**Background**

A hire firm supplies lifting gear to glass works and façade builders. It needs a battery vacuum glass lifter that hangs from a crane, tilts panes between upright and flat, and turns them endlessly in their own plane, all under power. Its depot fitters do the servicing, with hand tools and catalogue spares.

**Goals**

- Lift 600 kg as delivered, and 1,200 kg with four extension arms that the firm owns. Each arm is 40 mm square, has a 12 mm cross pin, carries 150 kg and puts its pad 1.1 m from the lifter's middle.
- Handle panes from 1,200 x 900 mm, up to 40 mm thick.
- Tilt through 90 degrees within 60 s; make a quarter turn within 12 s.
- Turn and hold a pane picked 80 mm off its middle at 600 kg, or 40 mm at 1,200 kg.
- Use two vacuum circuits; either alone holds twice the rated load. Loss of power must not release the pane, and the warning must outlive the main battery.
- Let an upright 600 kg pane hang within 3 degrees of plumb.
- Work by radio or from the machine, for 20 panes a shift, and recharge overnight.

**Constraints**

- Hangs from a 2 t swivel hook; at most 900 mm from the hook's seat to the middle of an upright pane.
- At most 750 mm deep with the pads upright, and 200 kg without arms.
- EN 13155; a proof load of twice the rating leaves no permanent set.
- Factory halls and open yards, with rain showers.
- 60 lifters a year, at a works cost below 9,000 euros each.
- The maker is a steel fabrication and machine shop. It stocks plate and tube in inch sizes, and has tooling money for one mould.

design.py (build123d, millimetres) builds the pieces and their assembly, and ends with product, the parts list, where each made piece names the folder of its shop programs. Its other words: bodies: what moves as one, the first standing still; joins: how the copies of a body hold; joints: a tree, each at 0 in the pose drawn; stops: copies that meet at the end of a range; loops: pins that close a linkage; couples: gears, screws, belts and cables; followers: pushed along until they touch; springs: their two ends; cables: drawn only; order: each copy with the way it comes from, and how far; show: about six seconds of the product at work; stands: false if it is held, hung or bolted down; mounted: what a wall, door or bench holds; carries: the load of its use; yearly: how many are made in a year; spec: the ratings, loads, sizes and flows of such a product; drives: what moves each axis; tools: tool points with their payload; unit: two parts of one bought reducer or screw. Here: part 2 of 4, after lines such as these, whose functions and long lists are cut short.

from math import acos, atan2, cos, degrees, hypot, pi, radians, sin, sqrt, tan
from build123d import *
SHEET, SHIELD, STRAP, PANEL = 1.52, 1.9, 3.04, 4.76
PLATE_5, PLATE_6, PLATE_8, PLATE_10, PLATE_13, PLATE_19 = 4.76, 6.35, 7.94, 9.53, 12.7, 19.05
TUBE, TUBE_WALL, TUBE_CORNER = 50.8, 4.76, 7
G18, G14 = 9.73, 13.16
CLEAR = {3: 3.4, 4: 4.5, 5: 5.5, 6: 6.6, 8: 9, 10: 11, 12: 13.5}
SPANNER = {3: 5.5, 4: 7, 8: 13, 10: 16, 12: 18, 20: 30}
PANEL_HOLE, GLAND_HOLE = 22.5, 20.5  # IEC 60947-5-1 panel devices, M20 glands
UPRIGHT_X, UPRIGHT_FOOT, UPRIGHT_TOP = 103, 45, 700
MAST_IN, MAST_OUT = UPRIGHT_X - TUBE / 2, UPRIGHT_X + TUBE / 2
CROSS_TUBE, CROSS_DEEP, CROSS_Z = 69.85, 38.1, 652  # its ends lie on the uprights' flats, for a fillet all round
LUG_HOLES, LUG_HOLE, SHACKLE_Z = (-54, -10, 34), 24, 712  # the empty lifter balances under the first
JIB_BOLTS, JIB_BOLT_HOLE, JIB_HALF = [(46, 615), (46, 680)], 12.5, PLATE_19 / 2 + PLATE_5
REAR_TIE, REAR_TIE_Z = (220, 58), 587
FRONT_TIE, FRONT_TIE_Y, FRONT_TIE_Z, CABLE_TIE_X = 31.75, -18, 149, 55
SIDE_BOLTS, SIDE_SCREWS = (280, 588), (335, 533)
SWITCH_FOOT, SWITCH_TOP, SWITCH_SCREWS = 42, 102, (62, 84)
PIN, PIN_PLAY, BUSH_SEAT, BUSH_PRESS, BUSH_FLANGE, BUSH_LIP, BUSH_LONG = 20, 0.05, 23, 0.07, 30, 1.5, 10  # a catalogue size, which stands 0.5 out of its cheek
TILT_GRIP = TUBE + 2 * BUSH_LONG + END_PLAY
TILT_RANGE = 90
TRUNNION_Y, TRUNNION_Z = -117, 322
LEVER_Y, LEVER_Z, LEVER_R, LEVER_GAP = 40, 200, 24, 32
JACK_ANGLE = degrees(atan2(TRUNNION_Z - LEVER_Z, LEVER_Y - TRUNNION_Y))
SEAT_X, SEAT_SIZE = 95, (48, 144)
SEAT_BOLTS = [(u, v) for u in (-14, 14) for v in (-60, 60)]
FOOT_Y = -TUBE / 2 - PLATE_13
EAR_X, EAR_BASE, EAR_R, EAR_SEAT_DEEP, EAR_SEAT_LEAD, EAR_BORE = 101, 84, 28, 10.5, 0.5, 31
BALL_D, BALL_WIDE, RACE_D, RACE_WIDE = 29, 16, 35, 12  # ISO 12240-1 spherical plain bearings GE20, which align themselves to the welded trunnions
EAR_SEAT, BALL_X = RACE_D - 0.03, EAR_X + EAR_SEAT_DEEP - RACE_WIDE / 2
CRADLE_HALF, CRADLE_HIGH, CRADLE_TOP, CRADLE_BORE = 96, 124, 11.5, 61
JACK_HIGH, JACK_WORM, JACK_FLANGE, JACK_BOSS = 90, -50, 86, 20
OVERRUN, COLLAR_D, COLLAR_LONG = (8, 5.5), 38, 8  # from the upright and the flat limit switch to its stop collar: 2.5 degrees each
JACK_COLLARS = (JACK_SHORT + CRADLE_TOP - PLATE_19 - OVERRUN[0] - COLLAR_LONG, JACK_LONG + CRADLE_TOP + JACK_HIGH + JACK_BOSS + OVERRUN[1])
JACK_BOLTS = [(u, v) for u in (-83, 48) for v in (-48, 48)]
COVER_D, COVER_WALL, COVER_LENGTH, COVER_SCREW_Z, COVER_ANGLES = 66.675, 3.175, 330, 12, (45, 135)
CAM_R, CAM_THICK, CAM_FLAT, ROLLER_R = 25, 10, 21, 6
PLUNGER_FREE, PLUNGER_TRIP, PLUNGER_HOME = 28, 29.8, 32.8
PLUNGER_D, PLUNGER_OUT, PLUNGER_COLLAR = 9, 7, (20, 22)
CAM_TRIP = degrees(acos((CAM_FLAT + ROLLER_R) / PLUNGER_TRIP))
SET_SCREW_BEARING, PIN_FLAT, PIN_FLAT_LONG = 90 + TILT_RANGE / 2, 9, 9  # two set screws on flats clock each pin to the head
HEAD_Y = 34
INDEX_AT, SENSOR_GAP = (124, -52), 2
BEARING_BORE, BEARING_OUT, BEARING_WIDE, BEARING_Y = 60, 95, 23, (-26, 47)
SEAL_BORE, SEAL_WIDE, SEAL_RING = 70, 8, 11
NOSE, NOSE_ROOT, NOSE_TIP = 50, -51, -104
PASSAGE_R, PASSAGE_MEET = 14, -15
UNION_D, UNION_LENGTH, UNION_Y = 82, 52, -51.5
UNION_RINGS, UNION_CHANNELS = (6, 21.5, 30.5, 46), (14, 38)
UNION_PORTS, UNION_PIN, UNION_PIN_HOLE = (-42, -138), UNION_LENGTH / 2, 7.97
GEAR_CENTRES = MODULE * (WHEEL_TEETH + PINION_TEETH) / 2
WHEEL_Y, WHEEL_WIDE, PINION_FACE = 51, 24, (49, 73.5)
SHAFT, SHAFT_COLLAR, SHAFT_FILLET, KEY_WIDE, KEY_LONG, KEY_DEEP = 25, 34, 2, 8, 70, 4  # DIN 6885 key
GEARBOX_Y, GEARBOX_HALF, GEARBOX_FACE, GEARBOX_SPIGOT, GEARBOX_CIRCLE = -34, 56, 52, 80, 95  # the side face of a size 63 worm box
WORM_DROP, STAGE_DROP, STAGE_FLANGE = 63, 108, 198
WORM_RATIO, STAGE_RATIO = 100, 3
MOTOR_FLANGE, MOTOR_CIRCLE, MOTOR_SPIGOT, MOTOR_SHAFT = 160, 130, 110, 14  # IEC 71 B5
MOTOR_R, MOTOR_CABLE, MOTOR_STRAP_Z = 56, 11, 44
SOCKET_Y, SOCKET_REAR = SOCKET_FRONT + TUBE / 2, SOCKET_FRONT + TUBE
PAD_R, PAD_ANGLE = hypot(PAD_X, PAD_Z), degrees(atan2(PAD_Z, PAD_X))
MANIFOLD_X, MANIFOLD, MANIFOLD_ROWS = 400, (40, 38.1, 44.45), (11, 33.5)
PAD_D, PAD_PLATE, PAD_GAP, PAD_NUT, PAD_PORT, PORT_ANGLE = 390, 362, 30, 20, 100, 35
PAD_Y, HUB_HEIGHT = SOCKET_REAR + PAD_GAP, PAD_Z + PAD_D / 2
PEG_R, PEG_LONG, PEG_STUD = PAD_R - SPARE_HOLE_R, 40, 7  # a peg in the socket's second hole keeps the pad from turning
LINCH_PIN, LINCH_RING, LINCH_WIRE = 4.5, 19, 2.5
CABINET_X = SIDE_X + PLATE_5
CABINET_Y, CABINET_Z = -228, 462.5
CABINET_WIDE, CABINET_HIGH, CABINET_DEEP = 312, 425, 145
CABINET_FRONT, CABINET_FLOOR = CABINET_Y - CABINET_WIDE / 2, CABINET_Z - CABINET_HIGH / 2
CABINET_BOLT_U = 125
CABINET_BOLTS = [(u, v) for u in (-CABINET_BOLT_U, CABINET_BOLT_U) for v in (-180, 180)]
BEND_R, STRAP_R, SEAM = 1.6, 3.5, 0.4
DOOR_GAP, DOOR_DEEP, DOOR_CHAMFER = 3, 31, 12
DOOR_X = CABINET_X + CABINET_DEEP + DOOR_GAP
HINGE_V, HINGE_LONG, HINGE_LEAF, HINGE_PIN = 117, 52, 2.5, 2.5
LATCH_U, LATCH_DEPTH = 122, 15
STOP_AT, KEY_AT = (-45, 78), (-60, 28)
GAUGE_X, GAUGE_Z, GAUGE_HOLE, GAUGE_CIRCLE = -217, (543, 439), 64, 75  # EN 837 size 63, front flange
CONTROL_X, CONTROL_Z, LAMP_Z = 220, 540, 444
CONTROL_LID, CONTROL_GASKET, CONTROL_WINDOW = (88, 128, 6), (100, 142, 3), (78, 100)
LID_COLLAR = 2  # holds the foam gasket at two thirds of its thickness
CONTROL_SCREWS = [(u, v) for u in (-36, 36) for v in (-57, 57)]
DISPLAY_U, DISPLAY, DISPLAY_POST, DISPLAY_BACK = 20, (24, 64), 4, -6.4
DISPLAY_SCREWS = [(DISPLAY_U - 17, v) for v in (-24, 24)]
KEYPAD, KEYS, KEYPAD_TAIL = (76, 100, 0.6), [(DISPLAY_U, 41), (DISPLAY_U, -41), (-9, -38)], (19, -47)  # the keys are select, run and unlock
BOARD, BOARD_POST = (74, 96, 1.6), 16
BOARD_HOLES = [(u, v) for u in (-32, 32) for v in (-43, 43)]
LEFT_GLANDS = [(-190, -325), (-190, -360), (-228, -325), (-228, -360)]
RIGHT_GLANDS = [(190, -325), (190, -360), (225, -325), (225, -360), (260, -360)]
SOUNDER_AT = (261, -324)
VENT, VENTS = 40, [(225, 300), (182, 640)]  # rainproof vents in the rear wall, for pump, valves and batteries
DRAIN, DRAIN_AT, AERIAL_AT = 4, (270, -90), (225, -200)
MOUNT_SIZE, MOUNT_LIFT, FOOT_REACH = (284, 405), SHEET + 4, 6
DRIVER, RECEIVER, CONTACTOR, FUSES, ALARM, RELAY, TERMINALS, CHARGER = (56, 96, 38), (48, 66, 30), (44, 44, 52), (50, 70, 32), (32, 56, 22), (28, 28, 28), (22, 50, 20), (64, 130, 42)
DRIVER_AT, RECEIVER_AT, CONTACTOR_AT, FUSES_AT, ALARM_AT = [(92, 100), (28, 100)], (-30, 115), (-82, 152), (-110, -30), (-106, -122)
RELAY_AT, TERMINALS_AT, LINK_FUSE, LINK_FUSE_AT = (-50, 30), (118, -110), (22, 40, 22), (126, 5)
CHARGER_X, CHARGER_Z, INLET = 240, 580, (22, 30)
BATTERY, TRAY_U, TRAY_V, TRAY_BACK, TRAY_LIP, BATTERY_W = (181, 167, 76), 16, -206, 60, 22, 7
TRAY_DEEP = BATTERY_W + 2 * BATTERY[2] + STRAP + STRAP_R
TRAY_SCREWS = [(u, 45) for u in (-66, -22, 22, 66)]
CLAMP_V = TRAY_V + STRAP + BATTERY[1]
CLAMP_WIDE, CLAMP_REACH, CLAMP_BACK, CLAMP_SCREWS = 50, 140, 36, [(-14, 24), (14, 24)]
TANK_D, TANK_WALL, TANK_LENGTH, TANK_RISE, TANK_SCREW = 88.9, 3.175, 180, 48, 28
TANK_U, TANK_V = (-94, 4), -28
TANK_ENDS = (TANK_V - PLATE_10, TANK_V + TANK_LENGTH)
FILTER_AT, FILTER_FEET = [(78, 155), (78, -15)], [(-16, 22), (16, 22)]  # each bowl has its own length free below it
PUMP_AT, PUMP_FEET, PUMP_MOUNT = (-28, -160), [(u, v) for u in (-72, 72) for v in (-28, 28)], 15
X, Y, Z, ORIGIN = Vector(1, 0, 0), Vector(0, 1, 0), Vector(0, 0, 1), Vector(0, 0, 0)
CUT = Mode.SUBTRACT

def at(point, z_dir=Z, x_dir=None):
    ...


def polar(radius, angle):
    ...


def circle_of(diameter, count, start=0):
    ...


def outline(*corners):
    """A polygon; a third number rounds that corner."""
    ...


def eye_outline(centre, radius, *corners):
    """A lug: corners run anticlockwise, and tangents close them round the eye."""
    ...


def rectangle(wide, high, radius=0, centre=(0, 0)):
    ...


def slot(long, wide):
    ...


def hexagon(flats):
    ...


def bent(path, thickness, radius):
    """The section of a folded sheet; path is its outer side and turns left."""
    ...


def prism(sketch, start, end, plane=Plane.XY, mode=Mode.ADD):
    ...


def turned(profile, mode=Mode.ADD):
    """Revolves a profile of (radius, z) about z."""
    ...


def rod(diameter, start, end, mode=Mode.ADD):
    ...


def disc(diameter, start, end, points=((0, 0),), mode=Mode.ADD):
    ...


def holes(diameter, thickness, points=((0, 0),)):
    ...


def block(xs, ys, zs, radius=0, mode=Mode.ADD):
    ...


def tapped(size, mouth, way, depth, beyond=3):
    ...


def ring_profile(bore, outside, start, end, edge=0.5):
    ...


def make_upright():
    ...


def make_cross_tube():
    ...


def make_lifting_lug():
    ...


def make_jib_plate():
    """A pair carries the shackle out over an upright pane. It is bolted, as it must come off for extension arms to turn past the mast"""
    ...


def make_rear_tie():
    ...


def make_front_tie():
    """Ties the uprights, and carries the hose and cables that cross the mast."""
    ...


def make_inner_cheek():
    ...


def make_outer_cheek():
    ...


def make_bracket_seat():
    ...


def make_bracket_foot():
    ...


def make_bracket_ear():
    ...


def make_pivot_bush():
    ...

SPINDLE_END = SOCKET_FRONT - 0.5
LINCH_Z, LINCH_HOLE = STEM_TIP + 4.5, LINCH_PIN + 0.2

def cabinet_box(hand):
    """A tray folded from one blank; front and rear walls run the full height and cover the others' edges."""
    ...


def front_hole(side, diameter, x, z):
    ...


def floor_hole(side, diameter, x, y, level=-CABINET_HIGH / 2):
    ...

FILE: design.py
def make_control_cabinet():
    rear = CABINET_WIDE / 2
    with BuildPart() as part:
        cabinet_box(1)
        prism(rectangle(*CONTROL_WINDOW[::-1], 3, (CONTROL_Z - CABINET_Z, CONTROL_X - CABINET_X)), -rear, SHEET - rear, Plane.YZ, CUT)
        for u, v in CONTROL_SCREWS:
            front_hole(1, CLEAR[4], CONTROL_X + u, CONTROL_Z + v)
        front_hole(1, PANEL_HOLE, CONTROL_X, LAMP_Z)
        for spot in RIGHT_GLANDS:
            floor_hole(1, GLAND_HOLE, *spot)
        floor_hole(1, PANEL_HOLE, *SOUNDER_AT)
        floor_hole(1, PANEL_HOLE, *AERIAL_AT, level=CABINET_HIGH / 2)
        inlet = (CHARGER_Z - CABINET_Z, CHARGER_X - CABINET_X)  # the charger's mains inlet and screws
        prism(rectangle(INLET[1] + 1, INLET[0] + 1, 2, inlet), rear - SHEET, rear, Plane.YZ, CUT)
        for _, v in feet(CHARGER):
            rod(CLEAR[4], (rear - 3, inlet[0] + v, inlet[1]), (rear, inlet[0] + v, inlet[1]), CUT)
    return part.part


def make_vacuum_door():
    u, v, corner, knee = CABINET_WIDE / 2, CABINET_HIGH / 2, SHEET + BEND_R, DOOR_DEEP - DOOR_CHAMFER
    flat, inner = u - DOOR_CHAMFER - 3, u - SHEET - SEAM
    with BuildPart() as part:
        prism(bent([(u, 0), (u, knee), (u - DOOR_CHAMFER, DOOR_DEEP), (DOOR_CHAMFER - u, DOOR_DEEP), (-u, knee), (-u, 0)], SHEET, BEND_R), -v, v, Plane.XZ)
        for side in (-1, 1):  # bend reliefs
            block((-flat - SHEET, flat + SHEET), (side * v, side * (v - corner - 1)), (knee, DOOR_DEEP), mode=CUT)
        prism(bent([(v, 0), (v, DOOR_DEEP), (-v, DOOR_DEEP), (-v, 0)], SHEET, BEND_R), -flat, flat, Plane.YZ)
        top = DOOR_DEEP - corner - 1
        wing = outline((-inner, 0), (inner, 0), (inner, knee - 1), (inner + knee - 1 - top, top), (top - inner - knee + 1, top), (-inner, knee - 1))
        prism(wing, -v, SHEET - v, Plane.XZ)
        prism(wing, v - SHEET, v, Plane.XZ)
        holes(PANEL_HOLE, DOOR_DEEP, [(LATCH_U, 0)])
    return part.part


def make_control_door():
    with BuildPart() as part:
        add(make_vacuum_door())
        holes(PANEL_HOLE, DOOR_DEEP, [STOP_AT, KEY_AT])
    return part.part


def make_latch_keeper():
    with BuildPart() as part:
        prism(outline((0, -22), (0, 22), (-10, 14, 3), (-10, -14, 3)), 0, STRAP)
    return part.part


def feet(size, middle=(0, 0)):
    """The two screw holes of a cased unit."""
    return [(middle[0], middle[1] + side * (size[1] / 2 + FOOT_REACH)) for side in (-1, 1)]


def shifted(points, u, v):
    return [(x + u, y + v) for x, y in points]


CONTROL_FEET = [*feet(DRIVER, DRIVER_AT[0]), *feet(DRIVER, DRIVER_AT[1]), *feet(RECEIVER, RECEIVER_AT), *feet(CONTACTOR, CONTACTOR_AT), *feet(FUSES, FUSES_AT), *feet(ALARM, ALARM_AT),
                *feet(RELAY, RELAY_AT), *feet(LINK_FUSE, LINK_FUSE_AT)]
VACUUM_FEET = feet(TERMINALS, TERMINALS_AT) + [foot for middle in FILTER_AT for foot in shifted(FILTER_FEET, *middle)]
TANK_SCREWS = [(u + side * TANK_SCREW, v + PLATE_10 / 2) for u in TANK_U for v in TANK_ENDS for side in (-1, 1)]


def make_electrical_plate():
    with BuildPart() as part:
        prism(rectangle(*MOUNT_SIZE, 6), 0, PANEL)
        holes(CLEAR[8], PANEL, CABINET_BOLTS)
        holes(4, PANEL, CONTROL_FEET + shifted(TRAY_SCREWS, TRAY_U, TRAY_V) + shifted(CLAMP_SCREWS, TRAY_U, CLAMP_V))
    return part.part


def make_vacuum_plate():
    with BuildPart() as part:
        prism(rectangle(*MOUNT_SIZE, 6), 0, PANEL)
        holes(CLEAR[8], PANEL, CABINET_BOLTS)
        holes(CLEAR[5], PANEL, TANK_SCREWS)
        holes(4, PANEL, VACUUM_FEET + shifted(PUMP_FEET, *PUMP_AT))
    return part.part


def make_battery_tray():
    """x across, y from the mounting plate toward the door, z up"""
    half = BATTERY[0] / 2 + STRAP + STRAP_R
    with BuildPart() as part:
        prism(bent([(0, TRAY_BACK), (0, 0), (TRAY_DEEP, 0), (TRAY_DEEP, TRAY_LIP)], STRAP, STRAP_R), 12 - half, half - 12, Plane.YZ)
        prism(bent([(-half, TRAY_LIP), (-half, 0), (half, 0), (half, TRAY_LIP)], STRAP, STRAP_R), 30 - TRAY_DEEP, -45, Plane.XZ)
        for x, z in TRAY_SCREWS:
            rod(CLEAR[4], (x, 0, z), (x, STRAP, z), CUT)
    return part.part


def make_battery_clamp():
    with BuildPart() as part:
        prism(bent([(0, CLAMP_BACK), (0, 0), (CLAMP_REACH, 0)], STRAP, STRAP_R), -CLAMP_WIDE / 2, CLAMP_WIDE / 2, Plane.YZ)
        for x, z in CLAMP_SCREWS:  # the slots take up the batteries' height
            prism(Pos(x, z) * Rot(0, 0, 90) * slot(10, CLEAR[4]), -STRAP, 0, Plane.XZ, CUT)
    return part.part


def make_reserve_tube():
    return make_ring(TANK_D - 2 * TANK_WALL, TANK_D, TANK_LENGTH)


def make_reserve_end():
    with BuildPart() as part:
        prism(eye_outline((0, 0), TANK_RISE - 0.5, (38, TANK_RISE), (-38, TANK_RISE)), 0, PLATE_10)
        holes(G14, PLATE_10)
        for side in (-1, 1):
            tapped(5, (side * TANK_SCREW, TANK_RISE, PLATE_10 / 2), -Y, 9)
    return part.part


def make_control_gasket():
    with BuildPart() as part:
        prism(rectangle(*CONTROL_GASKET[:2], 12), 0, CONTROL_GASKET[2])
        prism(rectangle(*CONTROL_WINDOW, 3), 0, CONTROL_GASKET[2], mode=CUT)
        holes(8, CONTROL_GASKET[2], CONTROL_SCREWS)
    return part.part


def make_control_lid():
    wide, high, thick = CONTROL_LID
    with BuildPart() as part:
        prism(rectangle(wide, high, 8), 0, thick)
        fillet(part.faces().sort_by(Axis.Z)[-1].edges(), 2)
        prism(rectangle(DISPLAY[0] + 0.6, DISPLAY[1] + 0.6, 1, (DISPLAY_U, 0)), 0, thick, mode=CUT)
        prism(rectangle(KEYPAD[0] + 0.6, KEYPAD[1] + 0.6, 4), thick - KEYPAD[2], thick, mode=CUT)
        prism(Pos(*KEYPAD_TAIL) * slot(16, 2), 0, thick, mode=CUT)
        disc(7.6, -LID_COLLAR, 0, CONTROL_SCREWS)
        disc(CLEAR[4], -LID_COLLAR, thick, CONTROL_SCREWS, CUT)
        disc(8.6, thick - 2, thick, CONTROL_SCREWS, CUT)
        disc(7, -BOARD_POST, 0, BOARD_HOLES)
        disc(2.3, -BOARD_POST, -6, BOARD_HOLES, CUT)
        disc(7, -DISPLAY_POST, 0, DISPLAY_SCREWS)
        disc(2.3, -DISPLAY_POST, thick - 1.5, DISPLAY_SCREWS, CUT)
    return part.part


def make_control_board():
    with BuildPart() as part:
        prism(rectangle(*BOARD[:2]), 0, BOARD[2])
        holes(3.2, BOARD[2], BOARD_HOLES)
    return part.part


# ---------------------------------------------------------------- standard parts

def make_ring(bore, outside, high):
    with BuildPart() as part:
        disc(outside, 0, high)
        holes(bore, high)
    return part.part


def make_bolt(size, length):
    with BuildPart() as part:
        prism(hexagon(SPANNER[size]), 0, {8: 5.3, 10: 6.4, 12: 7.5}[size])
        disc(size, -length, 0)
    return part.part


def make_cap_screw(size, length):
    head, key = {4: (7, 3), 5: (8.5, 4), 10: (16, 8), 12: (18, 10)}[size]
    with BuildPart() as part:
        turned([(0, -length), (size / 2, -length), (size / 2, 0), (head / 2, 0), (head / 2, size), (0, size)])
        prism(hexagon(key), 0.45 * size, size, mode=CUT)
    return part.part


def make_button_screw(size, length):
    with BuildPart() as part:
        turned([(0, -length), (size / 2, -length), (size / 2, 0), (0.95 * size, 0), (0.86 * size, 0.22 * size), (0.4 * size, 0.55 * size), (0, 0.55 * size)])
        prism(hexagon(0.6 * size), 0.2 * size, size, mode=CUT)
    return part.part


def make_tapping_screw(length):
    with BuildPart() as part:
        turned([(0, -length), (0.3, -length), (1.45, 2.3 - length), (1.45, 0), (2.75, 0), (2.75, 1.4), (1.8, 2.4), (0, 2.4)])
    return part.part


def make_countersunk_screw(size, length):
    with BuildPart() as part:
        turned([(0, -length), (size / 2, -length), (size / 2, -0.62 * size), (1.12 * size, 0), (0, 0)])
        prism(hexagon(5), -3.5, 0, mode=CUT)
    return part.part


def make_set_screw(size, length):
    with BuildPart() as part:
        disc(size, -length, 0)
        prism(hexagon(size / 2), -0.4 * size, 0, mode=CUT)
    return part.part


def make_pin(diameter, start, end):
    with BuildPart() as part:
        disc(diameter, start, end)
        chamfer(part.edges().filter_by(GeomType.CIRCLE), 0.6)
    return part.part


def make_nut(size, high, collar=0, flats=None):
    with BuildPart() as part:
        prism(hexagon(flats or SPANNER[size]), 0, high)
        if collar:
            disc(0.9 * SPANNER[size], high, high + collar)
        holes(size, high + collar)
    return part.part


def make_dome_nut():
    with BuildPart() as part:
        prism(hexagon(SPANNER[8]), 0, 6.4)
        turned([(0, 6.4), (6.1, 6.4), (6.1, 16, 5.8), (0, 16)])
        holes(8, 9.6)
    return part.part


def make_circlip(bore, outside, thick):
    with BuildPart() as part:
        add(make_ring(bore, outside, thick))
        block((0, outside), (-bore / 10, bore / 10), (0, thick), mode=CUT)
    return part.part


def make_o_ring():
    with BuildPart() as part:
        Torus(NOSE / 2 + 1.5, 1.5)
    return part.part


def make_bearing_cone():
    """Inner ring with its rollers; the wide face is at z = 0."""
    with BuildPart() as part:
        turned([(BEARING_BORE / 2, 0, 1.5), (37, 0), (37, 3), (43.9, 5.5), (40, BEARING_WIDE - 1), (BEARING_BORE / 2, BEARING_WIDE - 1, 1)])
    return part.part


def make_bearing_cup():
    with BuildPart() as part:
        turned([(43.93, 5.5), (BEARING_OUT / 2, 5.5, 0.5), (BEARING_OUT / 2, BEARING_WIDE, 1), (40.03, BEARING_WIDE), (40.03, BEARING_WIDE - 1)])
    return part.part


def make_lip_seal(shaft, seat):
    """The lip presses 0.4 on the shaft."""
    bore, outside = shaft / 2 - 0.4, seat / 2
    with BuildPart() as part:
        turned([(bore + 1, 0), (outside, 0), (outside, SEAL_WIDE), (outside - 2.5, SEAL_WIDE), (outside - 2.5, 2.5), (bore + 3.5, 2.5), (bore + 3, 6.5), (bore, 6.5), (bore, 4.5)])
    return part.part


def make_rear_seal():
    """Its rubber-covered steel case sits 0.3 tight on the spindle (DIN 3760); its lip presses 0.4 on the hub's bore."""
    bore, outside = SEAL_BORE / 2 - 0.15, BEARING_OUT / 2 + 0.4
    with BuildPart() as part:
        turned([(bore, 0), (bore + 2.5, 0), (bore + 2.5, 5.5), (outside - 3.5, 5.5), (outside - 3, 1.5), (outside, 1.5), (outside, 3.5), (outside - 1, SEAL_WIDE), (bore, SEAL_WIDE)])
    return part.part


def make_trunnion_ball():
    with BuildPart() as part:
        Sphere(BALL_D / 2)
        disc(RACE_D, -BALL_WIDE / 2, BALL_WIDE / 2, mode=Mode.INTERSECT)
        disc(PIN, -BALL_WIDE, BALL_WIDE, mode=CUT)
    return part.part


def make_trunnion_race():
    with BuildPart() as part:
        turned(ring_profile(PIN, RACE_D, -RACE_WIDE / 2, RACE_WIDE / 2))
        Sphere(BALL_D / 2 + 0.02, mode=CUT)
    return part.part


def make_grease_nipple():
    with BuildPart() as part:
        disc(G18, -5.5, 0)
        prism(hexagon(11), 0, 3)
        turned([(0, 3), (3.5, 3), (2.4, 6), (3.25, 7.5), (2, 10.5), (0, 10.5)])
    return part.part


def make_pad_peg():
    with BuildPart() as part:
        prism(hexagon(SPANNER[8]), 0, PEG_LONG)
        disc(8, -PEG_STUD, 0)
    return part.part


def make_linch_ring():
    """Swung up while the pin goes in, it springs down round the stem's nut."""
    with BuildPart() as part:
        with Locations(Z * 4.2):
            Torus(LINCH_RING, LINCH_WIRE / 2)
        block((-4.5, 4.5), (-2 * LINCH_RING, 0), (0, 7), mode=CUT)
    return part.part


def make_linch_pin():
    with BuildPart() as part:
        rod(LINCH_PIN, Y * -LINCH_RING, Y * (LINCH_RING + 2))
        block((-4.5, 4.5), (-LINCH_RING - 4, 4 - LINCH_RING), (-3, 7), 2)
    return part.part


def make_locknut():
    with BuildPart() as part:
        add(make_ring(BEARING_BORE, 80, 11))
        with PolarLocations(40, 4, 45):
            Box(6, 7, 22, mode=CUT)
    return part.part


def make_tab_washer():
    """Its tongue lies in the spindle's slot. One tab is bent into the nut once that is set, and is drawn so"""
    with BuildPart() as part:
        add(make_ring(BEARING_BORE + 0.2, 78, 1.5))
        block((27.5, 32), (-4, 4), (0, 1.5))
        prism(Rot(0, 0, 45) * rectangle(1.5, 6, 0, (38, 0)), 0, 7)
    return part.part


def make_key():
    with BuildPart() as part:
        prism(slot(KEY_LONG, KEY_WIDE), 0, 7)
    return part.part


# ---------------------------------------------------------------- lifting tackle

BOW_BAR, BOW_R, BOW_Z, BOW_LEG = 19, 35, 57, 25
SHACKLE_PIN_LONG, SPLIT_PIN, SPLIT_PIN_AT = 92, 4, 86
HOOK_BAR, HOOK_R = 18, 19
HOOK_Z = SHACKLE_Z + BOW_Z + BOW_R - BOW_BAR / 2 - HOOK_BAR / 2 + HOOK_R + 1


def make_shackle_bow():
    """Its pin lies along x."""
    neck = polar(BOW_R, -40)
    with BuildPart() as part:
        with Locations(at((0, 0, BOW_Z), -Y, (neck[0], 0, neck[1]))):
            Torus(BOW_R, BOW_BAR / 2, major_angle=260, align=None)
        for side in (-1, 1):
            knee = (side * neck[0], 0, BOW_Z + neck[1])
            with Locations(knee):
                Sphere(BOW_BAR / 2 + 0.3)
            rod(BOW_BAR - 1, (side * BOW_LEG, 0, 14), knee)
            with Locations(at((side * BOW_LEG, 0, 0), X)):
                add(make_shackle_eye())
    return part.part


def make_shackle_eye():
    with BuildPart() as part:
        turned([(11.2, -9), (23, -9, 6), (23, 9, 6), (11.2, 9)])
    return part.part


def make_shackle_pin():
    with BuildPart() as part:
        prism(hexagon(32), 0, 13)
        disc(22, -SHACKLE_PIN_LONG, 0)
        rod(SPLIT_PIN, (-20, 0, -SPLIT_PIN_AT), (20, 0, -SPLIT_PIN_AT), CUT)
    return part.part


def make_split_pin():
    """Keeps the shackle's nut on; its legs are drawn unspread"""
    with BuildPart() as part:
        disc(SPLIT_PIN, -22, 14)
        with Locations(at(Z * 16.5, X)):
            Torus(3.5, 1.2)
        block((-SPLIT_PIN, SPLIT_PIN), (-0.3, 0.3), (-22, -12), mode=CUT)
    return part.part


def make_hook():
    """The hook's throat is about the origin, its shank on z."""
    with BuildPart() as part:
        with Locations(at(ORIGIN, X, Z)):
            Torus(HOOK_R, HOOK_BAR / 2, major_angle=235, align=None)
        turned([(0, 10), (11, 10, 5), (11, 30), (9, 38), (12, 48), (12, 52), (7, 52), (7, 66), (11, 66), (11, 72), (0, 72)])
    return part.part


def make_hook_swivel():
    with BuildPart() as part:
        prism(outline((-15, 52.2), (15, 52.2), (22, 62), (22, 75), (-22, 75), (-22, 62)), -15, 15, Plane.XZ)
        disc(14.1, 50, 66, mode=CUT)
        disc(24, 66, 75, mode=CUT)
    return part.part


# ---------------------------------------------------------------- bought drives

def motor_socket(mouth, way, key_way):
    """The keyed hollow input that takes the motor's shaft."""
    rod(MOTOR_SHAFT, mouth, Vector(mouth) + way * 28, CUT)
    prism(rectangle(9.3, 5, 0, (4.65, 0)), 0, 28, Plane(mouth, key_way, way), CUT)


def motor_flange(plane):
    """An IEC B5 flange; the motor stands on the plane."""
    rod(MOTOR_FLANGE, plane.origin, plane.origin - plane.z_dir * 11)
    rod(MOTOR_SPIGOT, plane.origin, plane.origin - plane.z_dir * 3.5, CUT)
    for spot in circle_of(MOTOR_CIRCLE, 4, 45):
        rod(8, plane.from_local_coords(spot), plane.from_local_coords((*spot, -11)), CUT)
    for side in (-1, 1):  # pry slots
        prism(rectangle(10, 10, 0, (0, side * MOTOR_FLANGE / 2)), -4, 0, plane, CUT)


JACK_MOTOR = Plane((JACK_WORM, -JACK_FLANGE, JACK_HIGH / 2), X, -Y)
STAGE_MOTOR = Plane((STAGE_FLANGE, -STAGE_DROP, 0), Y, X)


def make_jack_housing():
    worm = lambda y: (JACK_WORM, y, JACK_HIGH / 2)
    with BuildPart() as part:
        block((-95, 60), (-60, 60), (0, JACK_HIGH), 2)
        disc(60, -PLATE_19, JACK_HIGH + JACK_BOSS)
        rod(84, worm(-60), worm(8 - JACK_FLANGE))
        motor_flange(JACK_MOTOR)
        disc(30.2, -PLATE_19, JACK_HIGH + JACK_BOSS, mode=CUT)
        disc(68, 11, 79, mode=CUT)
        disc(84, 28, 62, mode=CUT)
        rod(20.05, worm(60), worm(-50), CUT)
        rod(30, worm(35), worm(-35), CUT)
        rod(32, worm(-48), worm(-JACK_FLANGE), CUT)
        holes(CLEAR[10], JACK_HIGH, JACK_BOLTS)
        for u, w in circle_of(68, 4, 45):  # for a motor flange on the worm's other end
            rod(6, Vector(worm(60)) + (u, 0, w), Vector(worm(50)) + (u, 0, w), CUT)
    return part.part


def make_jack_wheel():
    """Bronze worm wheel with the Tr30x6 thread in its hub."""
    with BuildPart() as part:
        turned([(15.03, 12), (19.98, 12), (19.98, 30), (37.8, 30), (37.8, 60), (19.98, 60), (19.98, 78), (15.03, 78)])
    return part.part


def make_jack_worm():
    """z counts from the motor flange toward the motor."""
    with BuildPart() as part:
        disc(20, -JACK_FLANGE - 82, -38)
        disc(24, -JACK_FLANGE - 34.9, 34.9 - JACK_FLANGE)
        disc(28, -37, -5)
        disc(20, -38, -37)
        motor_socket((0, 0, -5), -Z, X)
    return part.part


def make_jack_screw():
    with BuildPart() as part:
        disc(30, 12, JACK_COLLARS[1])
        for z in JACK_COLLARS:
            disc(COLLAR_D, z, z + COLLAR_LONG)
        rod(44, (0.5 - LEVER_GAP / 2, 0, 0), (LEVER_GAP / 2 - 0.5, 0, 0))
        rod(PIN, (-LEVER_GAP, 0, 0), (LEVER_GAP, 0, 0), CUT)
    return part.part


def make_motor_stator():
    """Flange, magnet tube and brush shield; the shaft points to -z."""
    spigot = MOTOR_SPIGOT / 2 - 0.02
    with BuildPart() as part:
        turned([(9, -3), (spigot, -3), (spigot, 0), (MOTOR_FLANGE / 2, 0), (MOTOR_FLANGE / 2, 10, 2), (47, 10, 3), (47, 26), (57, 26, 1), (57, 33), (MOTOR_R, 33), (MOTOR_R, 126), (57, 126), (57, 167, 3),
                (20, 167), (20, 163), (46, 163), (46, 141), (9, 141), (9, 139), (17.5, 139), (17.5, 128), (46, 128), (46, 106), (36, 106), (36, 30), (17.5, 24), (17.5, 4), (9, 4)])
        holes(CLEAR[8], 10, circle_of(MOTOR_CIRCLE, 8))
        rod(18, (54, 0, 146), (70, 0, 146))
        disc(11, 160, 167, circle_of(106, 2, 90), CUT)
        for spot in circle_of(104, 2, 90):  # the tie rods' nuts
            prism(Pos(*spot) * hexagon(7), 160, 165)
    return part.part


def make_motor_rotor():
    with BuildPart() as part:
        turned([(0, -30), (6.99, -30), (6.99, 4), (7.48, 4), (7.48, 15), (10, 15), (10, 34), (35, 34), (35, 104), (18, 108), (18, 126), (10, 126), (10, 128), (7.48, 128), (7.48, 160), (0, 160)])
        block((4, 9), (-2.5, 2.5), (-28, -7))
    return part.part


def make_brush_cover():
    with BuildPart() as part:
        prism(rectangle(40, 42, 7, (0, 141)), 45, 70, Plane.YZ)
        disc(125, 110, 170, mode=Mode.INTERSECT)
        disc(114, 110, 170, mode=CUT)
    return part.part


def make_motor_cap():
    with BuildPart() as part:
        turned([(0, 163), (20, 163), (20, 167), (22, 167), (22, 170, 1.5), (0, 170)])
    return part.part


def make_motor_strap():
    """Round the motor and the cable that lies on it."""
    with BuildPart() as part:
        block((-4, 4), (MOTOR_R, MOTOR_R + 6), (-5, 5), 1)
        for out, mode in ((1.5, Mode.ADD), (0, CUT)):
            disc(2 * (MOTOR_R + out), -3.8, 3.8, mode=mode)
            prism(eye_outline((MOTOR_R + MOTOR_CABLE / 2, 0), MOTOR_CABLE / 2 + out, polar(MOTOR_R + out - 0.2, 30), polar(MOTOR_R + out - 0.2, -30)), -3.8, 3.8, mode=mode)
    return part.part


def make_gearbox_case():
    """Size 63 worm box about its output; z points to the operator."""
    seat, worm = -GEARBOX_FACE, lambda x: (x, -WORM_DROP, 0)
    with BuildPart() as part:
        block((-68, 68), (-98, 68), (-36, 36), 8)
        for side in (-1, 1):
            for ys in ((56, 76), (-110, -92)):  # feet
                block((side * 40, side * 75), ys, (-50, 50), 3)
            block((side * 68, side * 75), (-105, 70), (-46, 46))
            rod(22, (side * 46, -76, -42), (side * 46, -76, 42))
        block((-70, 70), (68, 74), (-44, 44))
        block((-70, 70), (-100, -94), (-44, 44))
        disc(128, -42, 42)
        with PolarLocations(66, 4, 45):  # ribs
            Box(50, 6, 94)
        block((-3, 3), (50, 70), (-47, 47))
        for side in (-1, 1):
            prism(Pos(side * 14, 61) * Rot(0, 0, side * 32) * rectangle(34, 4), -46, 46)  # slanting ribs
            prism(Pos(side * 61, -24) * Rot(0, 0, side * -70) * rectangle(44, 4), -45, 45)
            prism(outline((side * 41, -110), (side * 41, -98), (side * 24, -98)), -44, 44)  # the feet blend into the case
            block((side * 50, side * 55), (-111, -106), (-50, 50), mode=CUT)
        prism(rectangle(48, 10, 2, (8, -80)), 36, 37.5)  # boss for the rating plate
        disc(13, 36, 40, [(-26, -80)])  # oil plug
        prism(Pos(-26, -80) * hexagon(5), 37, 40, mode=CUT)
        disc(90, seat, GEARBOX_FACE)
        disc(16, seat, GEARBOX_FACE, circle_of(GEARBOX_CIRCLE, 8))
        disc(GEARBOX_SPIGOT - 0.05, seat - 4, seat)
        rod(62, worm(-78), worm(86))
        rod(120, worm(84), worm(93))
        for v, w in circle_of(100, 4, 45):  # heads of the flange's bolts
            prism(Pos(v - WORM_DROP, w) * hexagon(10), 79, 84, Plane.YZ)
        for z in (seat, GEARBOX_FACE - 14):
            disc(8, z, z + 14, circle_of(GEARBOX_CIRCLE, 8), CUT)
        disc(8.5, -50, 50, [(u, v) for u in (-62, 62) for v in (66, -101)], CUT)
        disc(112, -22, 22, mode=CUT)
        disc(68, -37, 37, mode=CUT)
        disc(70, 43, 52, mode=CUT)
        disc(44, seat - 4, 52, mode=CUT)
        rod(36, worm(-35), worm(35), CUT)
        rod(20.05, worm(-65), worm(93), CUT)
    return part.part


def make_gearbox_wheel():
    with BuildPart() as part:
        disc(39.96, -GEARBOX_HALF, GEARBOX_HALF)
        disc(48, -22, 22)
        disc(2 * WORM_DROP - 30.4, -14, 14)
        turned([(0, -GEARBOX_HALF), (SHAFT / 2 + SHAFT_FILLET, -GEARBOX_HALF), (SHAFT / 2, SHAFT_FILLET - GEARBOX_HALF), (SHAFT / 2, GEARBOX_HALF), (0, GEARBOX_HALF)], CUT)
        block((0, SHAFT / 2 + 3.3), (-KEY_WIDE / 2, KEY_WIDE / 2), (-GEARBOX_HALF, GEARBOX_HALF), mode=CUT)
    return part.part


STAGE_PINION = 2 * (STAGE_DROP - WORM_DROP) / (STAGE_RATIO + 1)


def make_gearbox_worm():
    """Worm, and the pre-stage's wheel on its shaft; z counts from the output axis."""
    with BuildPart() as part:
        disc(20, -62, 130)
        disc(30, -34.9, 34.9)
        disc(STAGE_RATIO * STAGE_PINION - 0.4, 118, 138)
    return part.part


def make_stage_case():
    worm, motor = lambda x: (x, -WORM_DROP, 0), lambda x: (x, -STAGE_DROP, 0)
    with BuildPart() as part:
        rod(120, worm(93), worm(102))
        rod(92, worm(102), worm(160))
        rod(66, motor(106), motor(STAGE_FLANGE - 8))
        for v, w in circle_of(98, 4, 45):  # tie-bolt bosses
            rod(17, (102, v - WORM_DROP, w), (146, v - WORM_DROP, w))
        for angle in (0, 70, 110, 180, 250, 290):  # ribs
            rib = Plane(motor(0), X, (0, *polar(1, angle + 90)))
            prism(outline((125, 20), (STAGE_FLANGE - 8, 20), (STAGE_FLANGE - 8, 56), (125, 36)), -2.5, 2.5, rib)
        motor_flange(STAGE_MOTOR)
        block((93, 98), (16 - WORM_DROP, 24 - WORM_DROP), (52, 60), mode=CUT)  # pry slot
        rod(20.05, worm(93), worm(116), CUT)
        rod(71, worm(115), worm(141), CUT)
        rod(26, motor(115), motor(150), CUT)
        rod(28.05, motor(149.9), motor(STAGE_FLANGE), CUT)
        rod(36, motor(154.9), motor(160.1), CUT)
    return part.part


def make_stage_pinion():
    """z counts from the motor flange toward the motor."""
    with BuildPart() as part:
        disc(STAGE_PINION, 118 - STAGE_FLANGE, 150 - STAGE_FLANGE)
        disc(28, 150 - STAGE_FLANGE, -5)
        disc(34, 155 - STAGE_FLANGE, 160 - STAGE_FLANGE)
        motor_socket((0, 0, -5), -Z, X)
    return part.part


def make_limit_switch():
    """y counts up from the tilt axis; the slots set the trip point."""
    axis = lambda y: (0, y, PLUNGER_OUT)
    with BuildPart() as part:
        block((-15, 15), (SWITCH_FOOT, SWITCH_TOP - 8), (0, 22), 4)
        rod(11, (0, SWITCH_TOP - 8, 13), (0, SWITCH_TOP, 13))
        rod(PLUNGER_D + 0.1, axis(SWITCH_FOOT), axis(PLUNGER_FREE + PLUNGER_COLLAR[0]), CUT)
        rod(PLUNGER_D + 2.2, axis(PLUNGER_FREE + PLUNGER_COLLAR[0]), axis(PLUNGER_HOME + PLUNGER_COLLAR[1]), CUT)
        for z in SWITCH_SCREWS:
            prism(Pos(0, z) * Rot(0, 0, 90) * slot(CLEAR[4] + 2, CLEAR[4]), 0, 22, mode=CUT)
    return part.part


def make_switch_plunger():
    """About its roller's middle; the roller is drawn in one with it"""
    with BuildPart() as part:
        disc(2 * ROLLER_R, -2.5, 2.5)
        rod(PLUNGER_D, -Y, Y * PLUNGER_COLLAR[0])
        rod(PLUNGER_D + 2, Y * PLUNGER_COLLAR[0], Y * PLUNGER_COLLAR[1])
    return part.part


def make_index_switch():
    with BuildPart() as part:
        disc(18, HEAD_Y - WHEEL_Y + SENSOR_GAP, 0)
        prism(hexagon(24), 0, 4)
        turned([(0, 4), (17, 4), (17, 40, 4), (5, 40), (5, 48), (0, 48)])
    return part.part


# ---------------------------------------------------------------- bought vacuum parts

NIPPLE, BARB, ELBOW_RISE, COIL_REACH = 7, 26, 15, 44
TEE_RISE = SOCKET_REAR + PLATE_8 + 8 - SPINDLE_END


def barb(root, way, length=BARB, nut=16):
    """A hose tail with the nut that clamps the hose on it."""
    rod(9, root, Vector(root) + way * length)
    rod(nut, Vector(root) + way * (length - 12), Vector(root) + way * length)


def airway(start, way, length):
    rod(6, start, Vector(start) + way * length, CUT)


def nipple():
    disc(G14, -NIPPLE, 0)
    prism(hexagon(17), 0, 6)


def make_hose_tail():
    with BuildPart() as part:
        nipple()
        barb(ORIGIN, Z)
        airway(Z * -NIPPLE, Z, NIPPLE + BARB)
    return part.part

def make_branch(rise, ways, body=14):
    """An elbow, tee or angle check valve."""
    with BuildPart() as part:
        nipple()
        turned([(0, 6), (body / 2, 6), (body / 2, rise + 7, 2), (0, rise + 7)])
        for way in ways:
            barb(Z * rise, way)
        for way in ways:
            airway(Z * rise, way, BARB)
        disc(7, -NIPPLE, rise + 4, mode=CUT)
    return part.part


def make_coupling():
    """Shut until an extension arm's plug goes in."""
    with BuildPart() as part:
        nipple()
        turned([(0, 6), (8, 6), (8, 24), (10, 25), (10, 44), (8, 45), (8, 50), (5, 50), (5, 34), (0, 34)])
        airway(Z * -NIPPLE, Z, 30)
    return part.part


def make_solenoid_valve():
    """Hangs on the reserve by its nipple; coil and outlet point along x, and swing clear of the mounting plate."""
    with BuildPart() as part:
        nipple()
        block((-15, 15), (-15, 15), (6, 62), 3)
        block((15, COIL_REACH), (-11, 11), (10, 40), 3)
        barb((15, 0, 53), X)
        airway(Z * 53, X, 15 + BARB)
        disc(7, -NIPPLE, 57, mode=CUT)
    return part.part


FILTER_PORTS = {"in": (-13, -6), "out": (13, -6), "gauge": (0, 8)}
SWITCH_PORT, SENSOR_PORT = Plane((0, 15, 20), Z, Y), Plane((21, 0, 14), -Y, X)


def make_filter_head():
    with BuildPart() as part:
        block((-21, 21), (-15, 15), (0, 42), 3)
        for name, (u, v) in FILTER_PORTS.items():
            barb((u, v, 42), Z, nut=10 if name == "gauge" else 16)
            airway((u, v, 30), Z, 12 + BARB)
        block((-17, 17), (-10, 11.5), (29, 36), mode=CUT)
        for port in (SWITCH_PORT, SENSOR_PORT):
            rod(G14, port.origin, port.origin - port.z_dir * 10, CUT)
            rod(6, port.origin, Z * port.origin.Z, CUT)
        disc(8, 10, 30, mode=CUT)
        block((-21, 21), (9, 28), (0, 3), 3)
        holes(CLEAR[4], 3, FILTER_FEET)
    return part.part


def make_filter_bowl():
    with BuildPart() as part:
        turned([(15, 0), (18, 0), (18, 55, 10), (0, 55), (0, 52), (15, 52, 7)])
    return part.part


def make_vacuum_sensor():
    with BuildPart() as part:
        nipple()
        disc(19, 6, 40)
        rod(9, (0, 0, 32), (16, 0, 32))
    return part.part


def make_vacuum_switch():
    with BuildPart() as part:
        nipple()
        disc(21, 6, 28)
        rod(8, (0, 0, 21), (16, 0, 21))
    return part.part


PUMP_PORTS = [(30, -18), (30, 18)]


def make_pump():
    """Motor, crankcase and diaphragm head on a base."""
    with BuildPart() as part:
        block((-80, 80), (-36, 36), (0, 3), 6)
        rod(60, (-62, 0, 34), (5, 0, 34))
        block((0, 60), (-34, 34), (3, 72), 6)
        block((-3, 63), (-36, 36), (72, 84), 8)
        block((-50, -30), (-9, 9), (60, 72), 2)
        for u, v in PUMP_PORTS:
            barb((u, v, 84), Z, 18)
        holes(CLEAR[4], 3, PUMP_FEET)
    return part.part


def make_pump_mount():
    with BuildPart() as part:
        disc(15, 0, PUMP_MOUNT)
        disc(4, -6, 0)
        disc(4, PUMP_MOUNT - 7, PUMP_MOUNT, mode=CUT)
    return part.part


def make_gauge_case():
    with BuildPart() as part:
        turned([(0, -26), (31.5, -26, 2), (31.5, 0), (43.5, 0), (43.5, 1.5), (34, 1.5), (33, 7, 1.5), (28, 7), (28, -3), (0, -3)])
        holes(CLEAR[3], 1.5, circle_of(GAUGE_CIRCLE, 3, 90))
        disc(14, -44, -26)
        barb((0, 0, -37), -X, nut=10)
    return part.part


def make_gauge_dial():
    with BuildPart() as part:
        disc(56, -3, 0)
        disc(3, -3, 0, mode=CUT)
        with PolarLocations(23, 21, -45, 283.5):
            Box(5, 0.8, 0.8, mode=CUT)
    return part.part


def make_gauge_pointer():
    with BuildPart() as part:
        disc(3, -3, 0)
        disc(6, 0, 2.5)
        prism(Rot(0, 0, -45) * outline((-9, -2), (22, -0.4), (22, 0.4), (-9, 2)), 1.2, 2)
    return part.part


# ---------------------------------------------------------------- bought electrical and cabinet parts

def make_cased_unit(size, fins=0):
    """A case on two feet, with its keyed plug on the lid."""
    wide, high, deep = size
    with BuildPart() as part:
        prism(rectangle(wide, high, 3), 0, deep)
        prism(rectangle(14, high + 4 * FOOT_REACH, 3), 0, 3)
        holes(CLEAR[4], 3, feet(size))
        prism(rectangle(wide - 8, 14, 1), deep, deep + 6)
        for k in range(fins):
            for side in (-1, 1):
                block((side * wide / 2, side * (wide / 2 - 8)), (-high, high), (5 + 6 * k, 8 + 6 * k), mode=CUT)
    return part.part


def make_charger():
    with BuildPart() as part:
        add(make_cased_unit(CHARGER))
        disc(10, 0, 9, feet(CHARGER))
        holes(4, 9, feet(CHARGER))
        prism(rectangle(*INLET, 2), -4, 0)
        prism(rectangle(INLET[0] - 5, INLET[1] - 5, 2), -4, 12, mode=CUT)  # IEC 60320 inlet
    return part.part


def make_inlet_cap():
    """Keeps the rain out of the mains inlet"""
    with BuildPart() as part:
        prism(rectangle(INLET[0] + 4, INLET[1] + 4, 4), -7, -4)
        prism(rectangle(INLET[0] - 4.4, INLET[1] - 4.4, 2), -4, 4)
        prism(rectangle(INLET[0] - 8, INLET[1] - 8, 1), -4, 4, mode=CUT)
    return part.part


BATTERY_POLES = [(-75, 20), (75, 20)]


def make_battery():
    long, high, wide = BATTERY
    with BuildPart() as part:
        prism(rectangle(long, wide, 4), 0, high)
        for u, v in BATTERY_POLES:
            prism(rectangle(32, 38, 0, (u, v)), high - 12, high, mode=CUT)
        disc(14, high - 12, high - 2, BATTERY_POLES)
    return part.part


def make_pole_boot():
    """Grips the post, and covers it and its lug"""
    with BuildPart() as part:
        turned([(6.8, 0), (10, 0), (10, 12.5, 2), (4.5, 12.5), (4, 20), (2.5, 20), (2.5, 10), (6.8, 10)])
    return part.part


def make_keypad():
    with BuildPart() as part:
        prism(rectangle(*KEYPAD[:2], 4), 0, KEYPAD[2])
        prism(rectangle(DISPLAY[0] + 0.6, DISPLAY[1] + 0.6, 1, (DISPLAY_U, 0)), 0, KEYPAD[2], mode=CUT)
        for key in KEYS:
            prism(rectangle(11, 11, 2, key), KEYPAD[2], 2 * KEYPAD[2])
    return part.part


def make_display():
    with BuildPart() as part:
        prism(rectangle(*DISPLAY, 1), -DISPLAY_POST, CONTROL_LID[2])
        block((-21, 13), (-34, 34), (DISPLAY_BACK, -DISPLAY_POST), 2)
        block((-8, 4), (24, 32), (DISPLAY_BACK - 3, DISPLAY_BACK))
        for v in (-21, 0, 21):
            prism(rectangle(18, 17, 1, (0, v)), CONTROL_LID[2] - 0.5, CONTROL_LID[2], mode=CUT)
        disc(3.2, DISPLAY_BACK, 0, shifted(DISPLAY_SCREWS, -DISPLAY_U, 0), CUT)
    return part.part


def make_panel_device(head, deep):
    """A 22 mm device; head is its profile in front of the panel."""
    with BuildPart() as part:
        turned([(0, -deep), (10, -deep), (10, -14), (11, -14), (11, 0), *head])
    return part.part


def make_lamp():
    return make_panel_device([(14.5, 0), (14.5, 4), (13, 4), (13, 13, 6), (0, 13)], 40)


def make_sounder():
    return make_panel_device([(15, 0), (15, 14, 3), (4, 14), (4, 10), (0, 10)], 40)


def make_aerial():
    return make_panel_device([(24, 0), (24, 4), (21, 24, 8), (0, 24)], 18)


def make_vent():
    """The air passes up under the hood"""
    with BuildPart() as part:
        turned([(0, -9), (VENT / 2, -9), (VENT / 2, 0), (28, 0), (28, 24, 5), (0, 24)])
        disc(VENT - 8, -9, 21, mode=CUT)
        block((-10, 10), (0, VENT), (9, 19), mode=CUT)
    return part.part


def make_stop_button():
    return make_panel_device([(15, 0), (15, 12), (10, 12), (10, 22), (20, 22), (20, 35, 6), (0, 37)], 42)


def make_key_switch():
    with BuildPart() as part:
        add(make_panel_device([(14.5, 0), (14.5, 7, 2), (0, 7)], 42))
        block((-1.2, 1.2), (-5, 5), (7, 14))
        with Locations(at((0, 0, 23), X)):
            Torus(10, 1.8)
    return part.part


GLAND_LENGTH = 28


def make_gland():
    with BuildPart() as part:
        disc(20, -9, 0)
        prism(hexagon(24), 0, 5)
        turned([(0, 5), (10, 5), (10, 20), (11.5, 20), (11.5, GLAND_LENGTH, 4), (0, GLAND_LENGTH)])
        prism(hexagon(24), 9, 20)
        disc(14.2, -9, GLAND_LENGTH, mode=CUT)
    return part.part


def make_cable_tie():
    """Round the front tie and the hose and cables that lie before it."""
    back, half = PLATE_6 / 2, FRONT_TIE / 2
    loop = lambda out: outline((back + out, -half - out), (back + out, half + out), (-27 - out, half + 3 + out, 7 + out), (-27 - out, -10 - out, 7 + out), (-back, -half - out))
    with BuildPart() as part:
        prism(loop(1.3), -2.4, 2.4)
        block((-33, -27), (1, 8), (-4, 4), 1)
        prism(loop(0), -4, 4, mode=CUT)
    return part.part


def make_hose_tie():
    """Binds the rotation motor's cable to the blue hose."""
    with BuildPart() as part:
        prism(slot(28.2, 16.4), -2.4, 2.4)
        block((-3, 3), (7, 12), (-4, 4), 1)
        prism(slot(25.6, 13.8), -4, 4, mode=CUT)
    return part.part


def make_hinge_leaf(side):
    """Half of a loose-pin hinge about z; the fixed leaf (side -1) grips the pin, the door's leaf turns on its middle."""
    half, knuckle = HINGE_LONG / 2, 13
    with BuildPart() as part:
        block((side * (HINGE_LEAF + 0.2), side * 17), (0, HINGE_LEAF), (-half, half))
        for zs in ((-knuckle, knuckle),) if side > 0 else ((-half, -knuckle - 0.1), (knuckle + 0.1, half)):
            disc(2 * HINGE_LEAF, *zs)
            block((0, side * 5), (0, HINGE_LEAF), zs)
        disc(HINGE_PIN + 0.1 if side > 0 else HINGE_PIN, -half, half, mode=CUT)
    return part.part


LATCH_LENGTH = DOOR_DEEP + LATCH_DEPTH


def make_latch_housing():
    with BuildPart() as part:
        add(make_panel_device([(14, 0), (13, 4), (0, 4)], LATCH_LENGTH - 0.2))
        disc(14.1, -LATCH_LENGTH, 4, mode=CUT)
        disc(18.1, -4, 4, mode=CUT)
    return part.part


def make_latch_insert():
    with BuildPart() as part:
        disc(14, -LATCH_LENGTH, -4)
        disc(18, -4, 3)
        prism(rectangle(8, 8), -LATCH_LENGTH - 2.8, -LATCH_LENGTH)
        block((-9, 9), (-1, 1), (0, 3), mode=CUT)
        disc(5, -LATCH_LENGTH - 3, 9 - LATCH_LENGTH, mode=CUT)
    return part.part


def make_latch_cam():
    """Its ramps draw the door onto the seal."""
    with BuildPart() as part:
        block((-10, 29), (-9, 9), (0, STRAP), 6)
        for side in (-1, 1):
            prism(outline((side * 3, STRAP), (side * 9, STRAP - 1.8), (side * 9, STRAP)), 12, 29, Plane.YZ, CUT)
        prism(rectangle(8.2, 8.2), 0, STRAP, mode=CUT)
    return part.part


def make_door_seal():
    """A foam profile stuck on the cabinet's rim; the door squeezes it by a third."""
    with BuildPart() as part:
        prism(rectangle(CABINET_WIDE + 2, CABINET_HIGH + 2, 1), 0, 1.5 * DOOR_GAP)
        for v in (-HINGE_V, HINGE_V):
            prism(rectangle(4, HINGE_LONG + 2, 0, (-CABINET_WIDE / 2 - 2, v)), 0, 2 * DOOR_GAP, mode=CUT)
        prism(rectangle(CABINET_WIDE - 2 * SHEET, CABINET_HIGH - 2 * SHEET), -7, 0)
        prism(rectangle(CABINET_WIDE - 9, CABINET_HIGH - 9, 2), -7, 2 * DOOR_GAP, mode=CUT)
    return part.part


# ---------------------------------------------------------------- places

HUB = Pos(0, 0, HUB_HEIGHT)
SIDES = (-1, 1)


def across(x, y=0, z=0):
    """A plate that stands square to the tilt axis."""
    return HUB * at((x, y, z), X, Y)


def paired(x, thickness):
    return [across(-x - thickness), across(x)]


def outward(side, x, y=0, z=0):
    return HUB * at((side * x, y, z), X * side, Y)


def front(y, x=0, z=0):
    return HUB * at((x, y, z), -Y, X)


def rear(y, x=0, z=0):
    return HUB * at((x, y, z), Y, X)


def spread(place, points, z=0, way=Z):
    return [place * at((u, v, z), way, X) for u, v in points]


def radial(angle):
    u, v = polar(1, angle)
    return Vector(u, 0, v)


FLIP = Rot(180, 0, 0)
SCREW_WAY = Vector(0, *polar(1, 180 - JACK_ANGLE))
TRUNNIONS = HUB * at((0, TRUNNION_Y, TRUNNION_Z), SCREW_WAY, X)
JACK = TRUNNIONS * Pos(0, 0, CRADLE_TOP)
COVER = JACK * Pos(0, 0, JACK_HIGH)
COVER_SCREWS = [COVER * at((*polar(34, a), COVER_SCREW_Z), Vector(polar(1, a))) for a in COVER_ANGLES]
CAM_BEARINGS = (90 - CAM_TRIP, 90 + CAM_TRIP + TILT_RANGE)  # the left pin ends the tilt upright, the right one flat
TILT_PINS = [HUB * at((side * (UPRIGHT_X + TILT_GRIP / 2), 0, 0), X * -side, (0, *polar(1, flat))) for side, flat in zip(SIDES, CAM_BEARINGS)]
SET_SCREW_WAY = Vector(0, *polar(1, SET_SCREW_BEARING))
SWITCHES = [HUB * at((side * (MAST_OUT + PLATE_10), 0, 0), X * side, Y * side) for side in SIDES]
ROLLER_HEIGHTS = (PLUNGER_TRIP, CAM_R + ROLLER_R)
PLUNGERS = [switch * Pos(0, height, PLUNGER_OUT) for switch, height in zip(SWITCHES, ROLLER_HEIGHTS)]
BALLS = [outward(side, BALL_X, TRUNNION_Y, TRUNNION_Z) for side in SIDES]
HOSE_TIE = HUB * at((157, -74, -66), (-4, 1, -1), (-1, -2, 2))
GEARBOX = front(GEARBOX_Y, 0, -GEAR_CENTRES)
MOTORS = [JACK * Location(JACK_MOTOR), GEARBOX * Location(STAGE_MOTOR)]
BEARINGS = [rear(BEARING_Y[0]), front(BEARING_Y[1])]
UNION = front(UNION_Y)
UNION_TAILS = [UNION * at((*polar(UNION_D / 2, a), z), Vector(polar(1, a))) for z, a in zip(UNION_CHANNELS, UNION_PORTS)]
TEES = [rear(SPINDLE_END, 0, side * PASSAGE_R) for side in SIDES]
MANIFOLDS = [HUB * Pos(side * MANIFOLD_X, SOCKET_Y, TUBE / 2) for side in SIDES]
INLETS = [m * at((-side * MANIFOLD[0] / 2, 0, z), X * -side, Y) for side, m in zip(SIDES, MANIFOLDS) for z in MANIFOLD_ROWS]
COUPLINGS = [m * at((side * MANIFOLD[0] / 2, 0, z), X * side, Y) for side, m in zip(SIDES, MANIFOLDS) for z in MANIFOLD_ROWS]
OUTLETS = [m * at((0, face * MANIFOLD[1] / 2, z), Y * face, X * side) for side, m in zip(SIDES, MANIFOLDS) for z, face in zip(MANIFOLD_ROWS, (1, -1))]

# Pads: lower left, upper left, upper right, lower right; the bearing of each socket, port and elbow.
PAD_BEARINGS = [(socket, socket + turn - PORT_ANGLE, elbow) for socket, turn, elbow in ((180 + PAD_ANGLE, 0, 180), (180 - PAD_ANGLE, 180, 195), (PAD_ANGLE, 0, 0), (-PAD_ANGLE, 180, 355))]
PADS = [HUB * at(radial(socket) * PAD_R + Y * PAD_Y, Y, radial(port)) for socket, port, _ in PAD_BEARINGS]
PAD_ELBOWS = [at((pad * Pos(PAD_PORT, 0, 0)).position, -Y, radial(bearing[2])) for pad, bearing in zip(PADS, PAD_BEARINGS)]
LINCH_PINS = [pad * Pos(0, 0, LINCH_Z) for pad in PADS[::2]]

SHACKLE = HUB * Pos(0, LUG_HOLES[0], SHACKLE_Z + 1)
HOOK = HUB * Pos(0, LUG_HOLES[0], HOOK_Z)
CABINETS = [HUB * at((side * CABINET_X, CABINET_Y, CABINET_Z), X * side, Y * side) for side in SIDES]
VACUUM, ELECTRIC = [cabinet * Pos(0, 0, MOUNT_LIFT + PANEL) for cabinet in CABINETS]
DOORS = [outward(side, DOOR_X, CABINET_Y, CABINET_Z) for side in SIDES]
HINGES = [door * at((-CABINET_WIDE / 2 - HINGE_LEAF, v, -HINGE_LEAF - 0.2), Y, Z) for door in DOORS for v in (-HINGE_V, HINGE_V)]
LATCHES = [door * Pos(LATCH_U, 0, DOOR_DEEP) for door in DOORS]
STOP, KEY = spread(DOORS[1], [STOP_AT, KEY_AT], DOOR_DEEP)
LAMP = front(CABINET_FRONT, CONTROL_X, LAMP_Z)
SOUNDER, *GLANDS = spread(HUB, [SOUNDER_AT] + LEFT_GLANDS + RIGHT_GLANDS, CABINET_FLOOR, -Z)
GAUGES = [front(CABINET_FRONT, GAUGE_X, z) for z in GAUGE_Z]
AERIAL = HUB * Pos(*AERIAL_AT, CABINET_FLOOR + CABINET_HIGH)
VENT_PLACES = [rear(CABINET_FRONT + CABINET_WIDE, side * x, z) for side in SIDES for x, z in VENTS]
FRONT_SCREWS = [outward(side, CABINET_X, CABINET_Y - CABINET_BOLT_U, CABINET_Z) for side in SIDES]
CONTROL = front(CABINET_FRONT, CONTROL_X, CONTROL_Z)
LID = CONTROL * Pos(0, 0, LID_COLLAR)
BOARD_PLACE = LID * Pos(0, 0, -BOARD_POST) * FLIP
CHARGER_PLACE = front(CABINET_Y + CABINET_WIDE / 2 - SHEET, CHARGER_X, CHARGER_Z)
BATTERIES = [ELECTRIC * at((TRAY_U, TRAY_V + STRAP, BATTERY_W + BATTERY[2] * (k + 0.5)), Y, X * way) for k, way in enumerate(SIDES)]
CHECK_VALVES = [VACUUM * at((u, TANK_ENDS[1] + PLATE_10, TANK_RISE), Y, Z) for u in TANK_U]
VALVES = [VACUUM * at((u, TANK_ENDS[0], TANK_RISE), -Y, Z) for u in TANK_U]
FILTERS = spread(VACUUM, FILTER_AT)
SENSORS = [place * Location(SENSOR_PORT) for place in FILTERS]
VACUUM_SWITCHES = [place * Location(SWITCH_PORT) for place in FILTERS]
PUMP = VACUUM * Pos(*PUMP_AT, PUMP_MOUNT)
BEHIND_PANEL = Pos(0, 0, -SHEET) * FLIP


def each(places, piece):
    return [place * piece for place in places]


if __name__ == "__main__":
    side_bolts = [(side, z) for side in SIDES for z in SIDE_BOLTS]
    assembly = Compound(children=[
        HOOK * make_hook_swivel(),  # Hook swivel-1
        HOOK * make_hook(),  # Hook-1
        SHACKLE * make_shackle_bow(),  # Shackle bow-1
        SHACKLE * at((BOW_LEG + 9, 0, 0), X, Z) * make_shackle_pin(),  # Shackle pin-1
        SHACKLE * at((-BOW_LEG - 9, 0, 0), -X) * make_nut(22, 15, flats=32),  # Shackle nut-1
        SHACKLE * Pos(BOW_LEG + 9 - SPLIT_PIN_AT, 0, 0) * make_split_pin(),  # Split pin-1
        *each([HUB * at((side * UPRIGHT_X, 0, UPRIGHT_FOOT), Z, X * -side) for side in SIDES], make_upright()),  # Upright
        across(0, 0, CROSS_Z) * make_cross_tube(),  # Cross tube-1
        across(-PLATE_19 / 2) * make_lifting_lug(),  # Lifting lug-1
        *each(paired(PLATE_19 / 2, PLATE_5), make_jib_plate()),  # Jib plate
        *each([outward(1, JIB_HALF, *hole) for hole in JIB_BOLTS], make_bolt(12, 50)),  # Jib bolt
        *each([outward(-1, JIB_HALF, *hole) for hole in JIB_BOLTS], make_nut(12, 10.8, 3.6)),  # Jib nut
        rear(TUBE / 2, 0, REAR_TIE_Z) * Rot(0, 0, 180) * make_rear_tie(),  # Rear tie-1
        HUB * at((0, FRONT_TIE_Y, FRONT_TIE_Z), X, Z) * make_front_tie(),  # Front tie-1
        *each(paired(MAST_IN - PLATE_10, PLATE_10), make_inner_cheek()),  # Inner cheek
        *each(paired(MAST_OUT, PLATE_10), make_outer_cheek()),  # Outer cheek
        *each([front(-TUBE / 2, side * SEAT_X, TRUNNION_Z) for side in SIDES], make_bracket_seat()),  # Bracket seat
        *each([front(FOOT_Y, side * SEAT_X, TRUNNION_Z) for side in SIDES], make_bracket_foot()),  # Bracket foot
        *each([outward(side, EAR_X, TRUNNION_Y, TRUNNION_Z) for side in SIDES], make_bracket_ear()),  # Bracket ear
        *each([p for side in SIDES for p in spread(front(FOOT_Y, side * SEAT_X, TRUNNION_Z), SEAT_BOLTS, PLATE_8)], make_bolt(8, 20)),  # Bracket bolt
        *each([p for side in SIDES for p in (outward(side, MAST_OUT), outward(-side, -MAST_IN))], make_pivot_bush()),  # Pivot bush
        *each(BALLS, make_trunnion_race()),  # Trunnion race
        *each(BALLS, make_trunnion_ball()),  # Trunnion ball
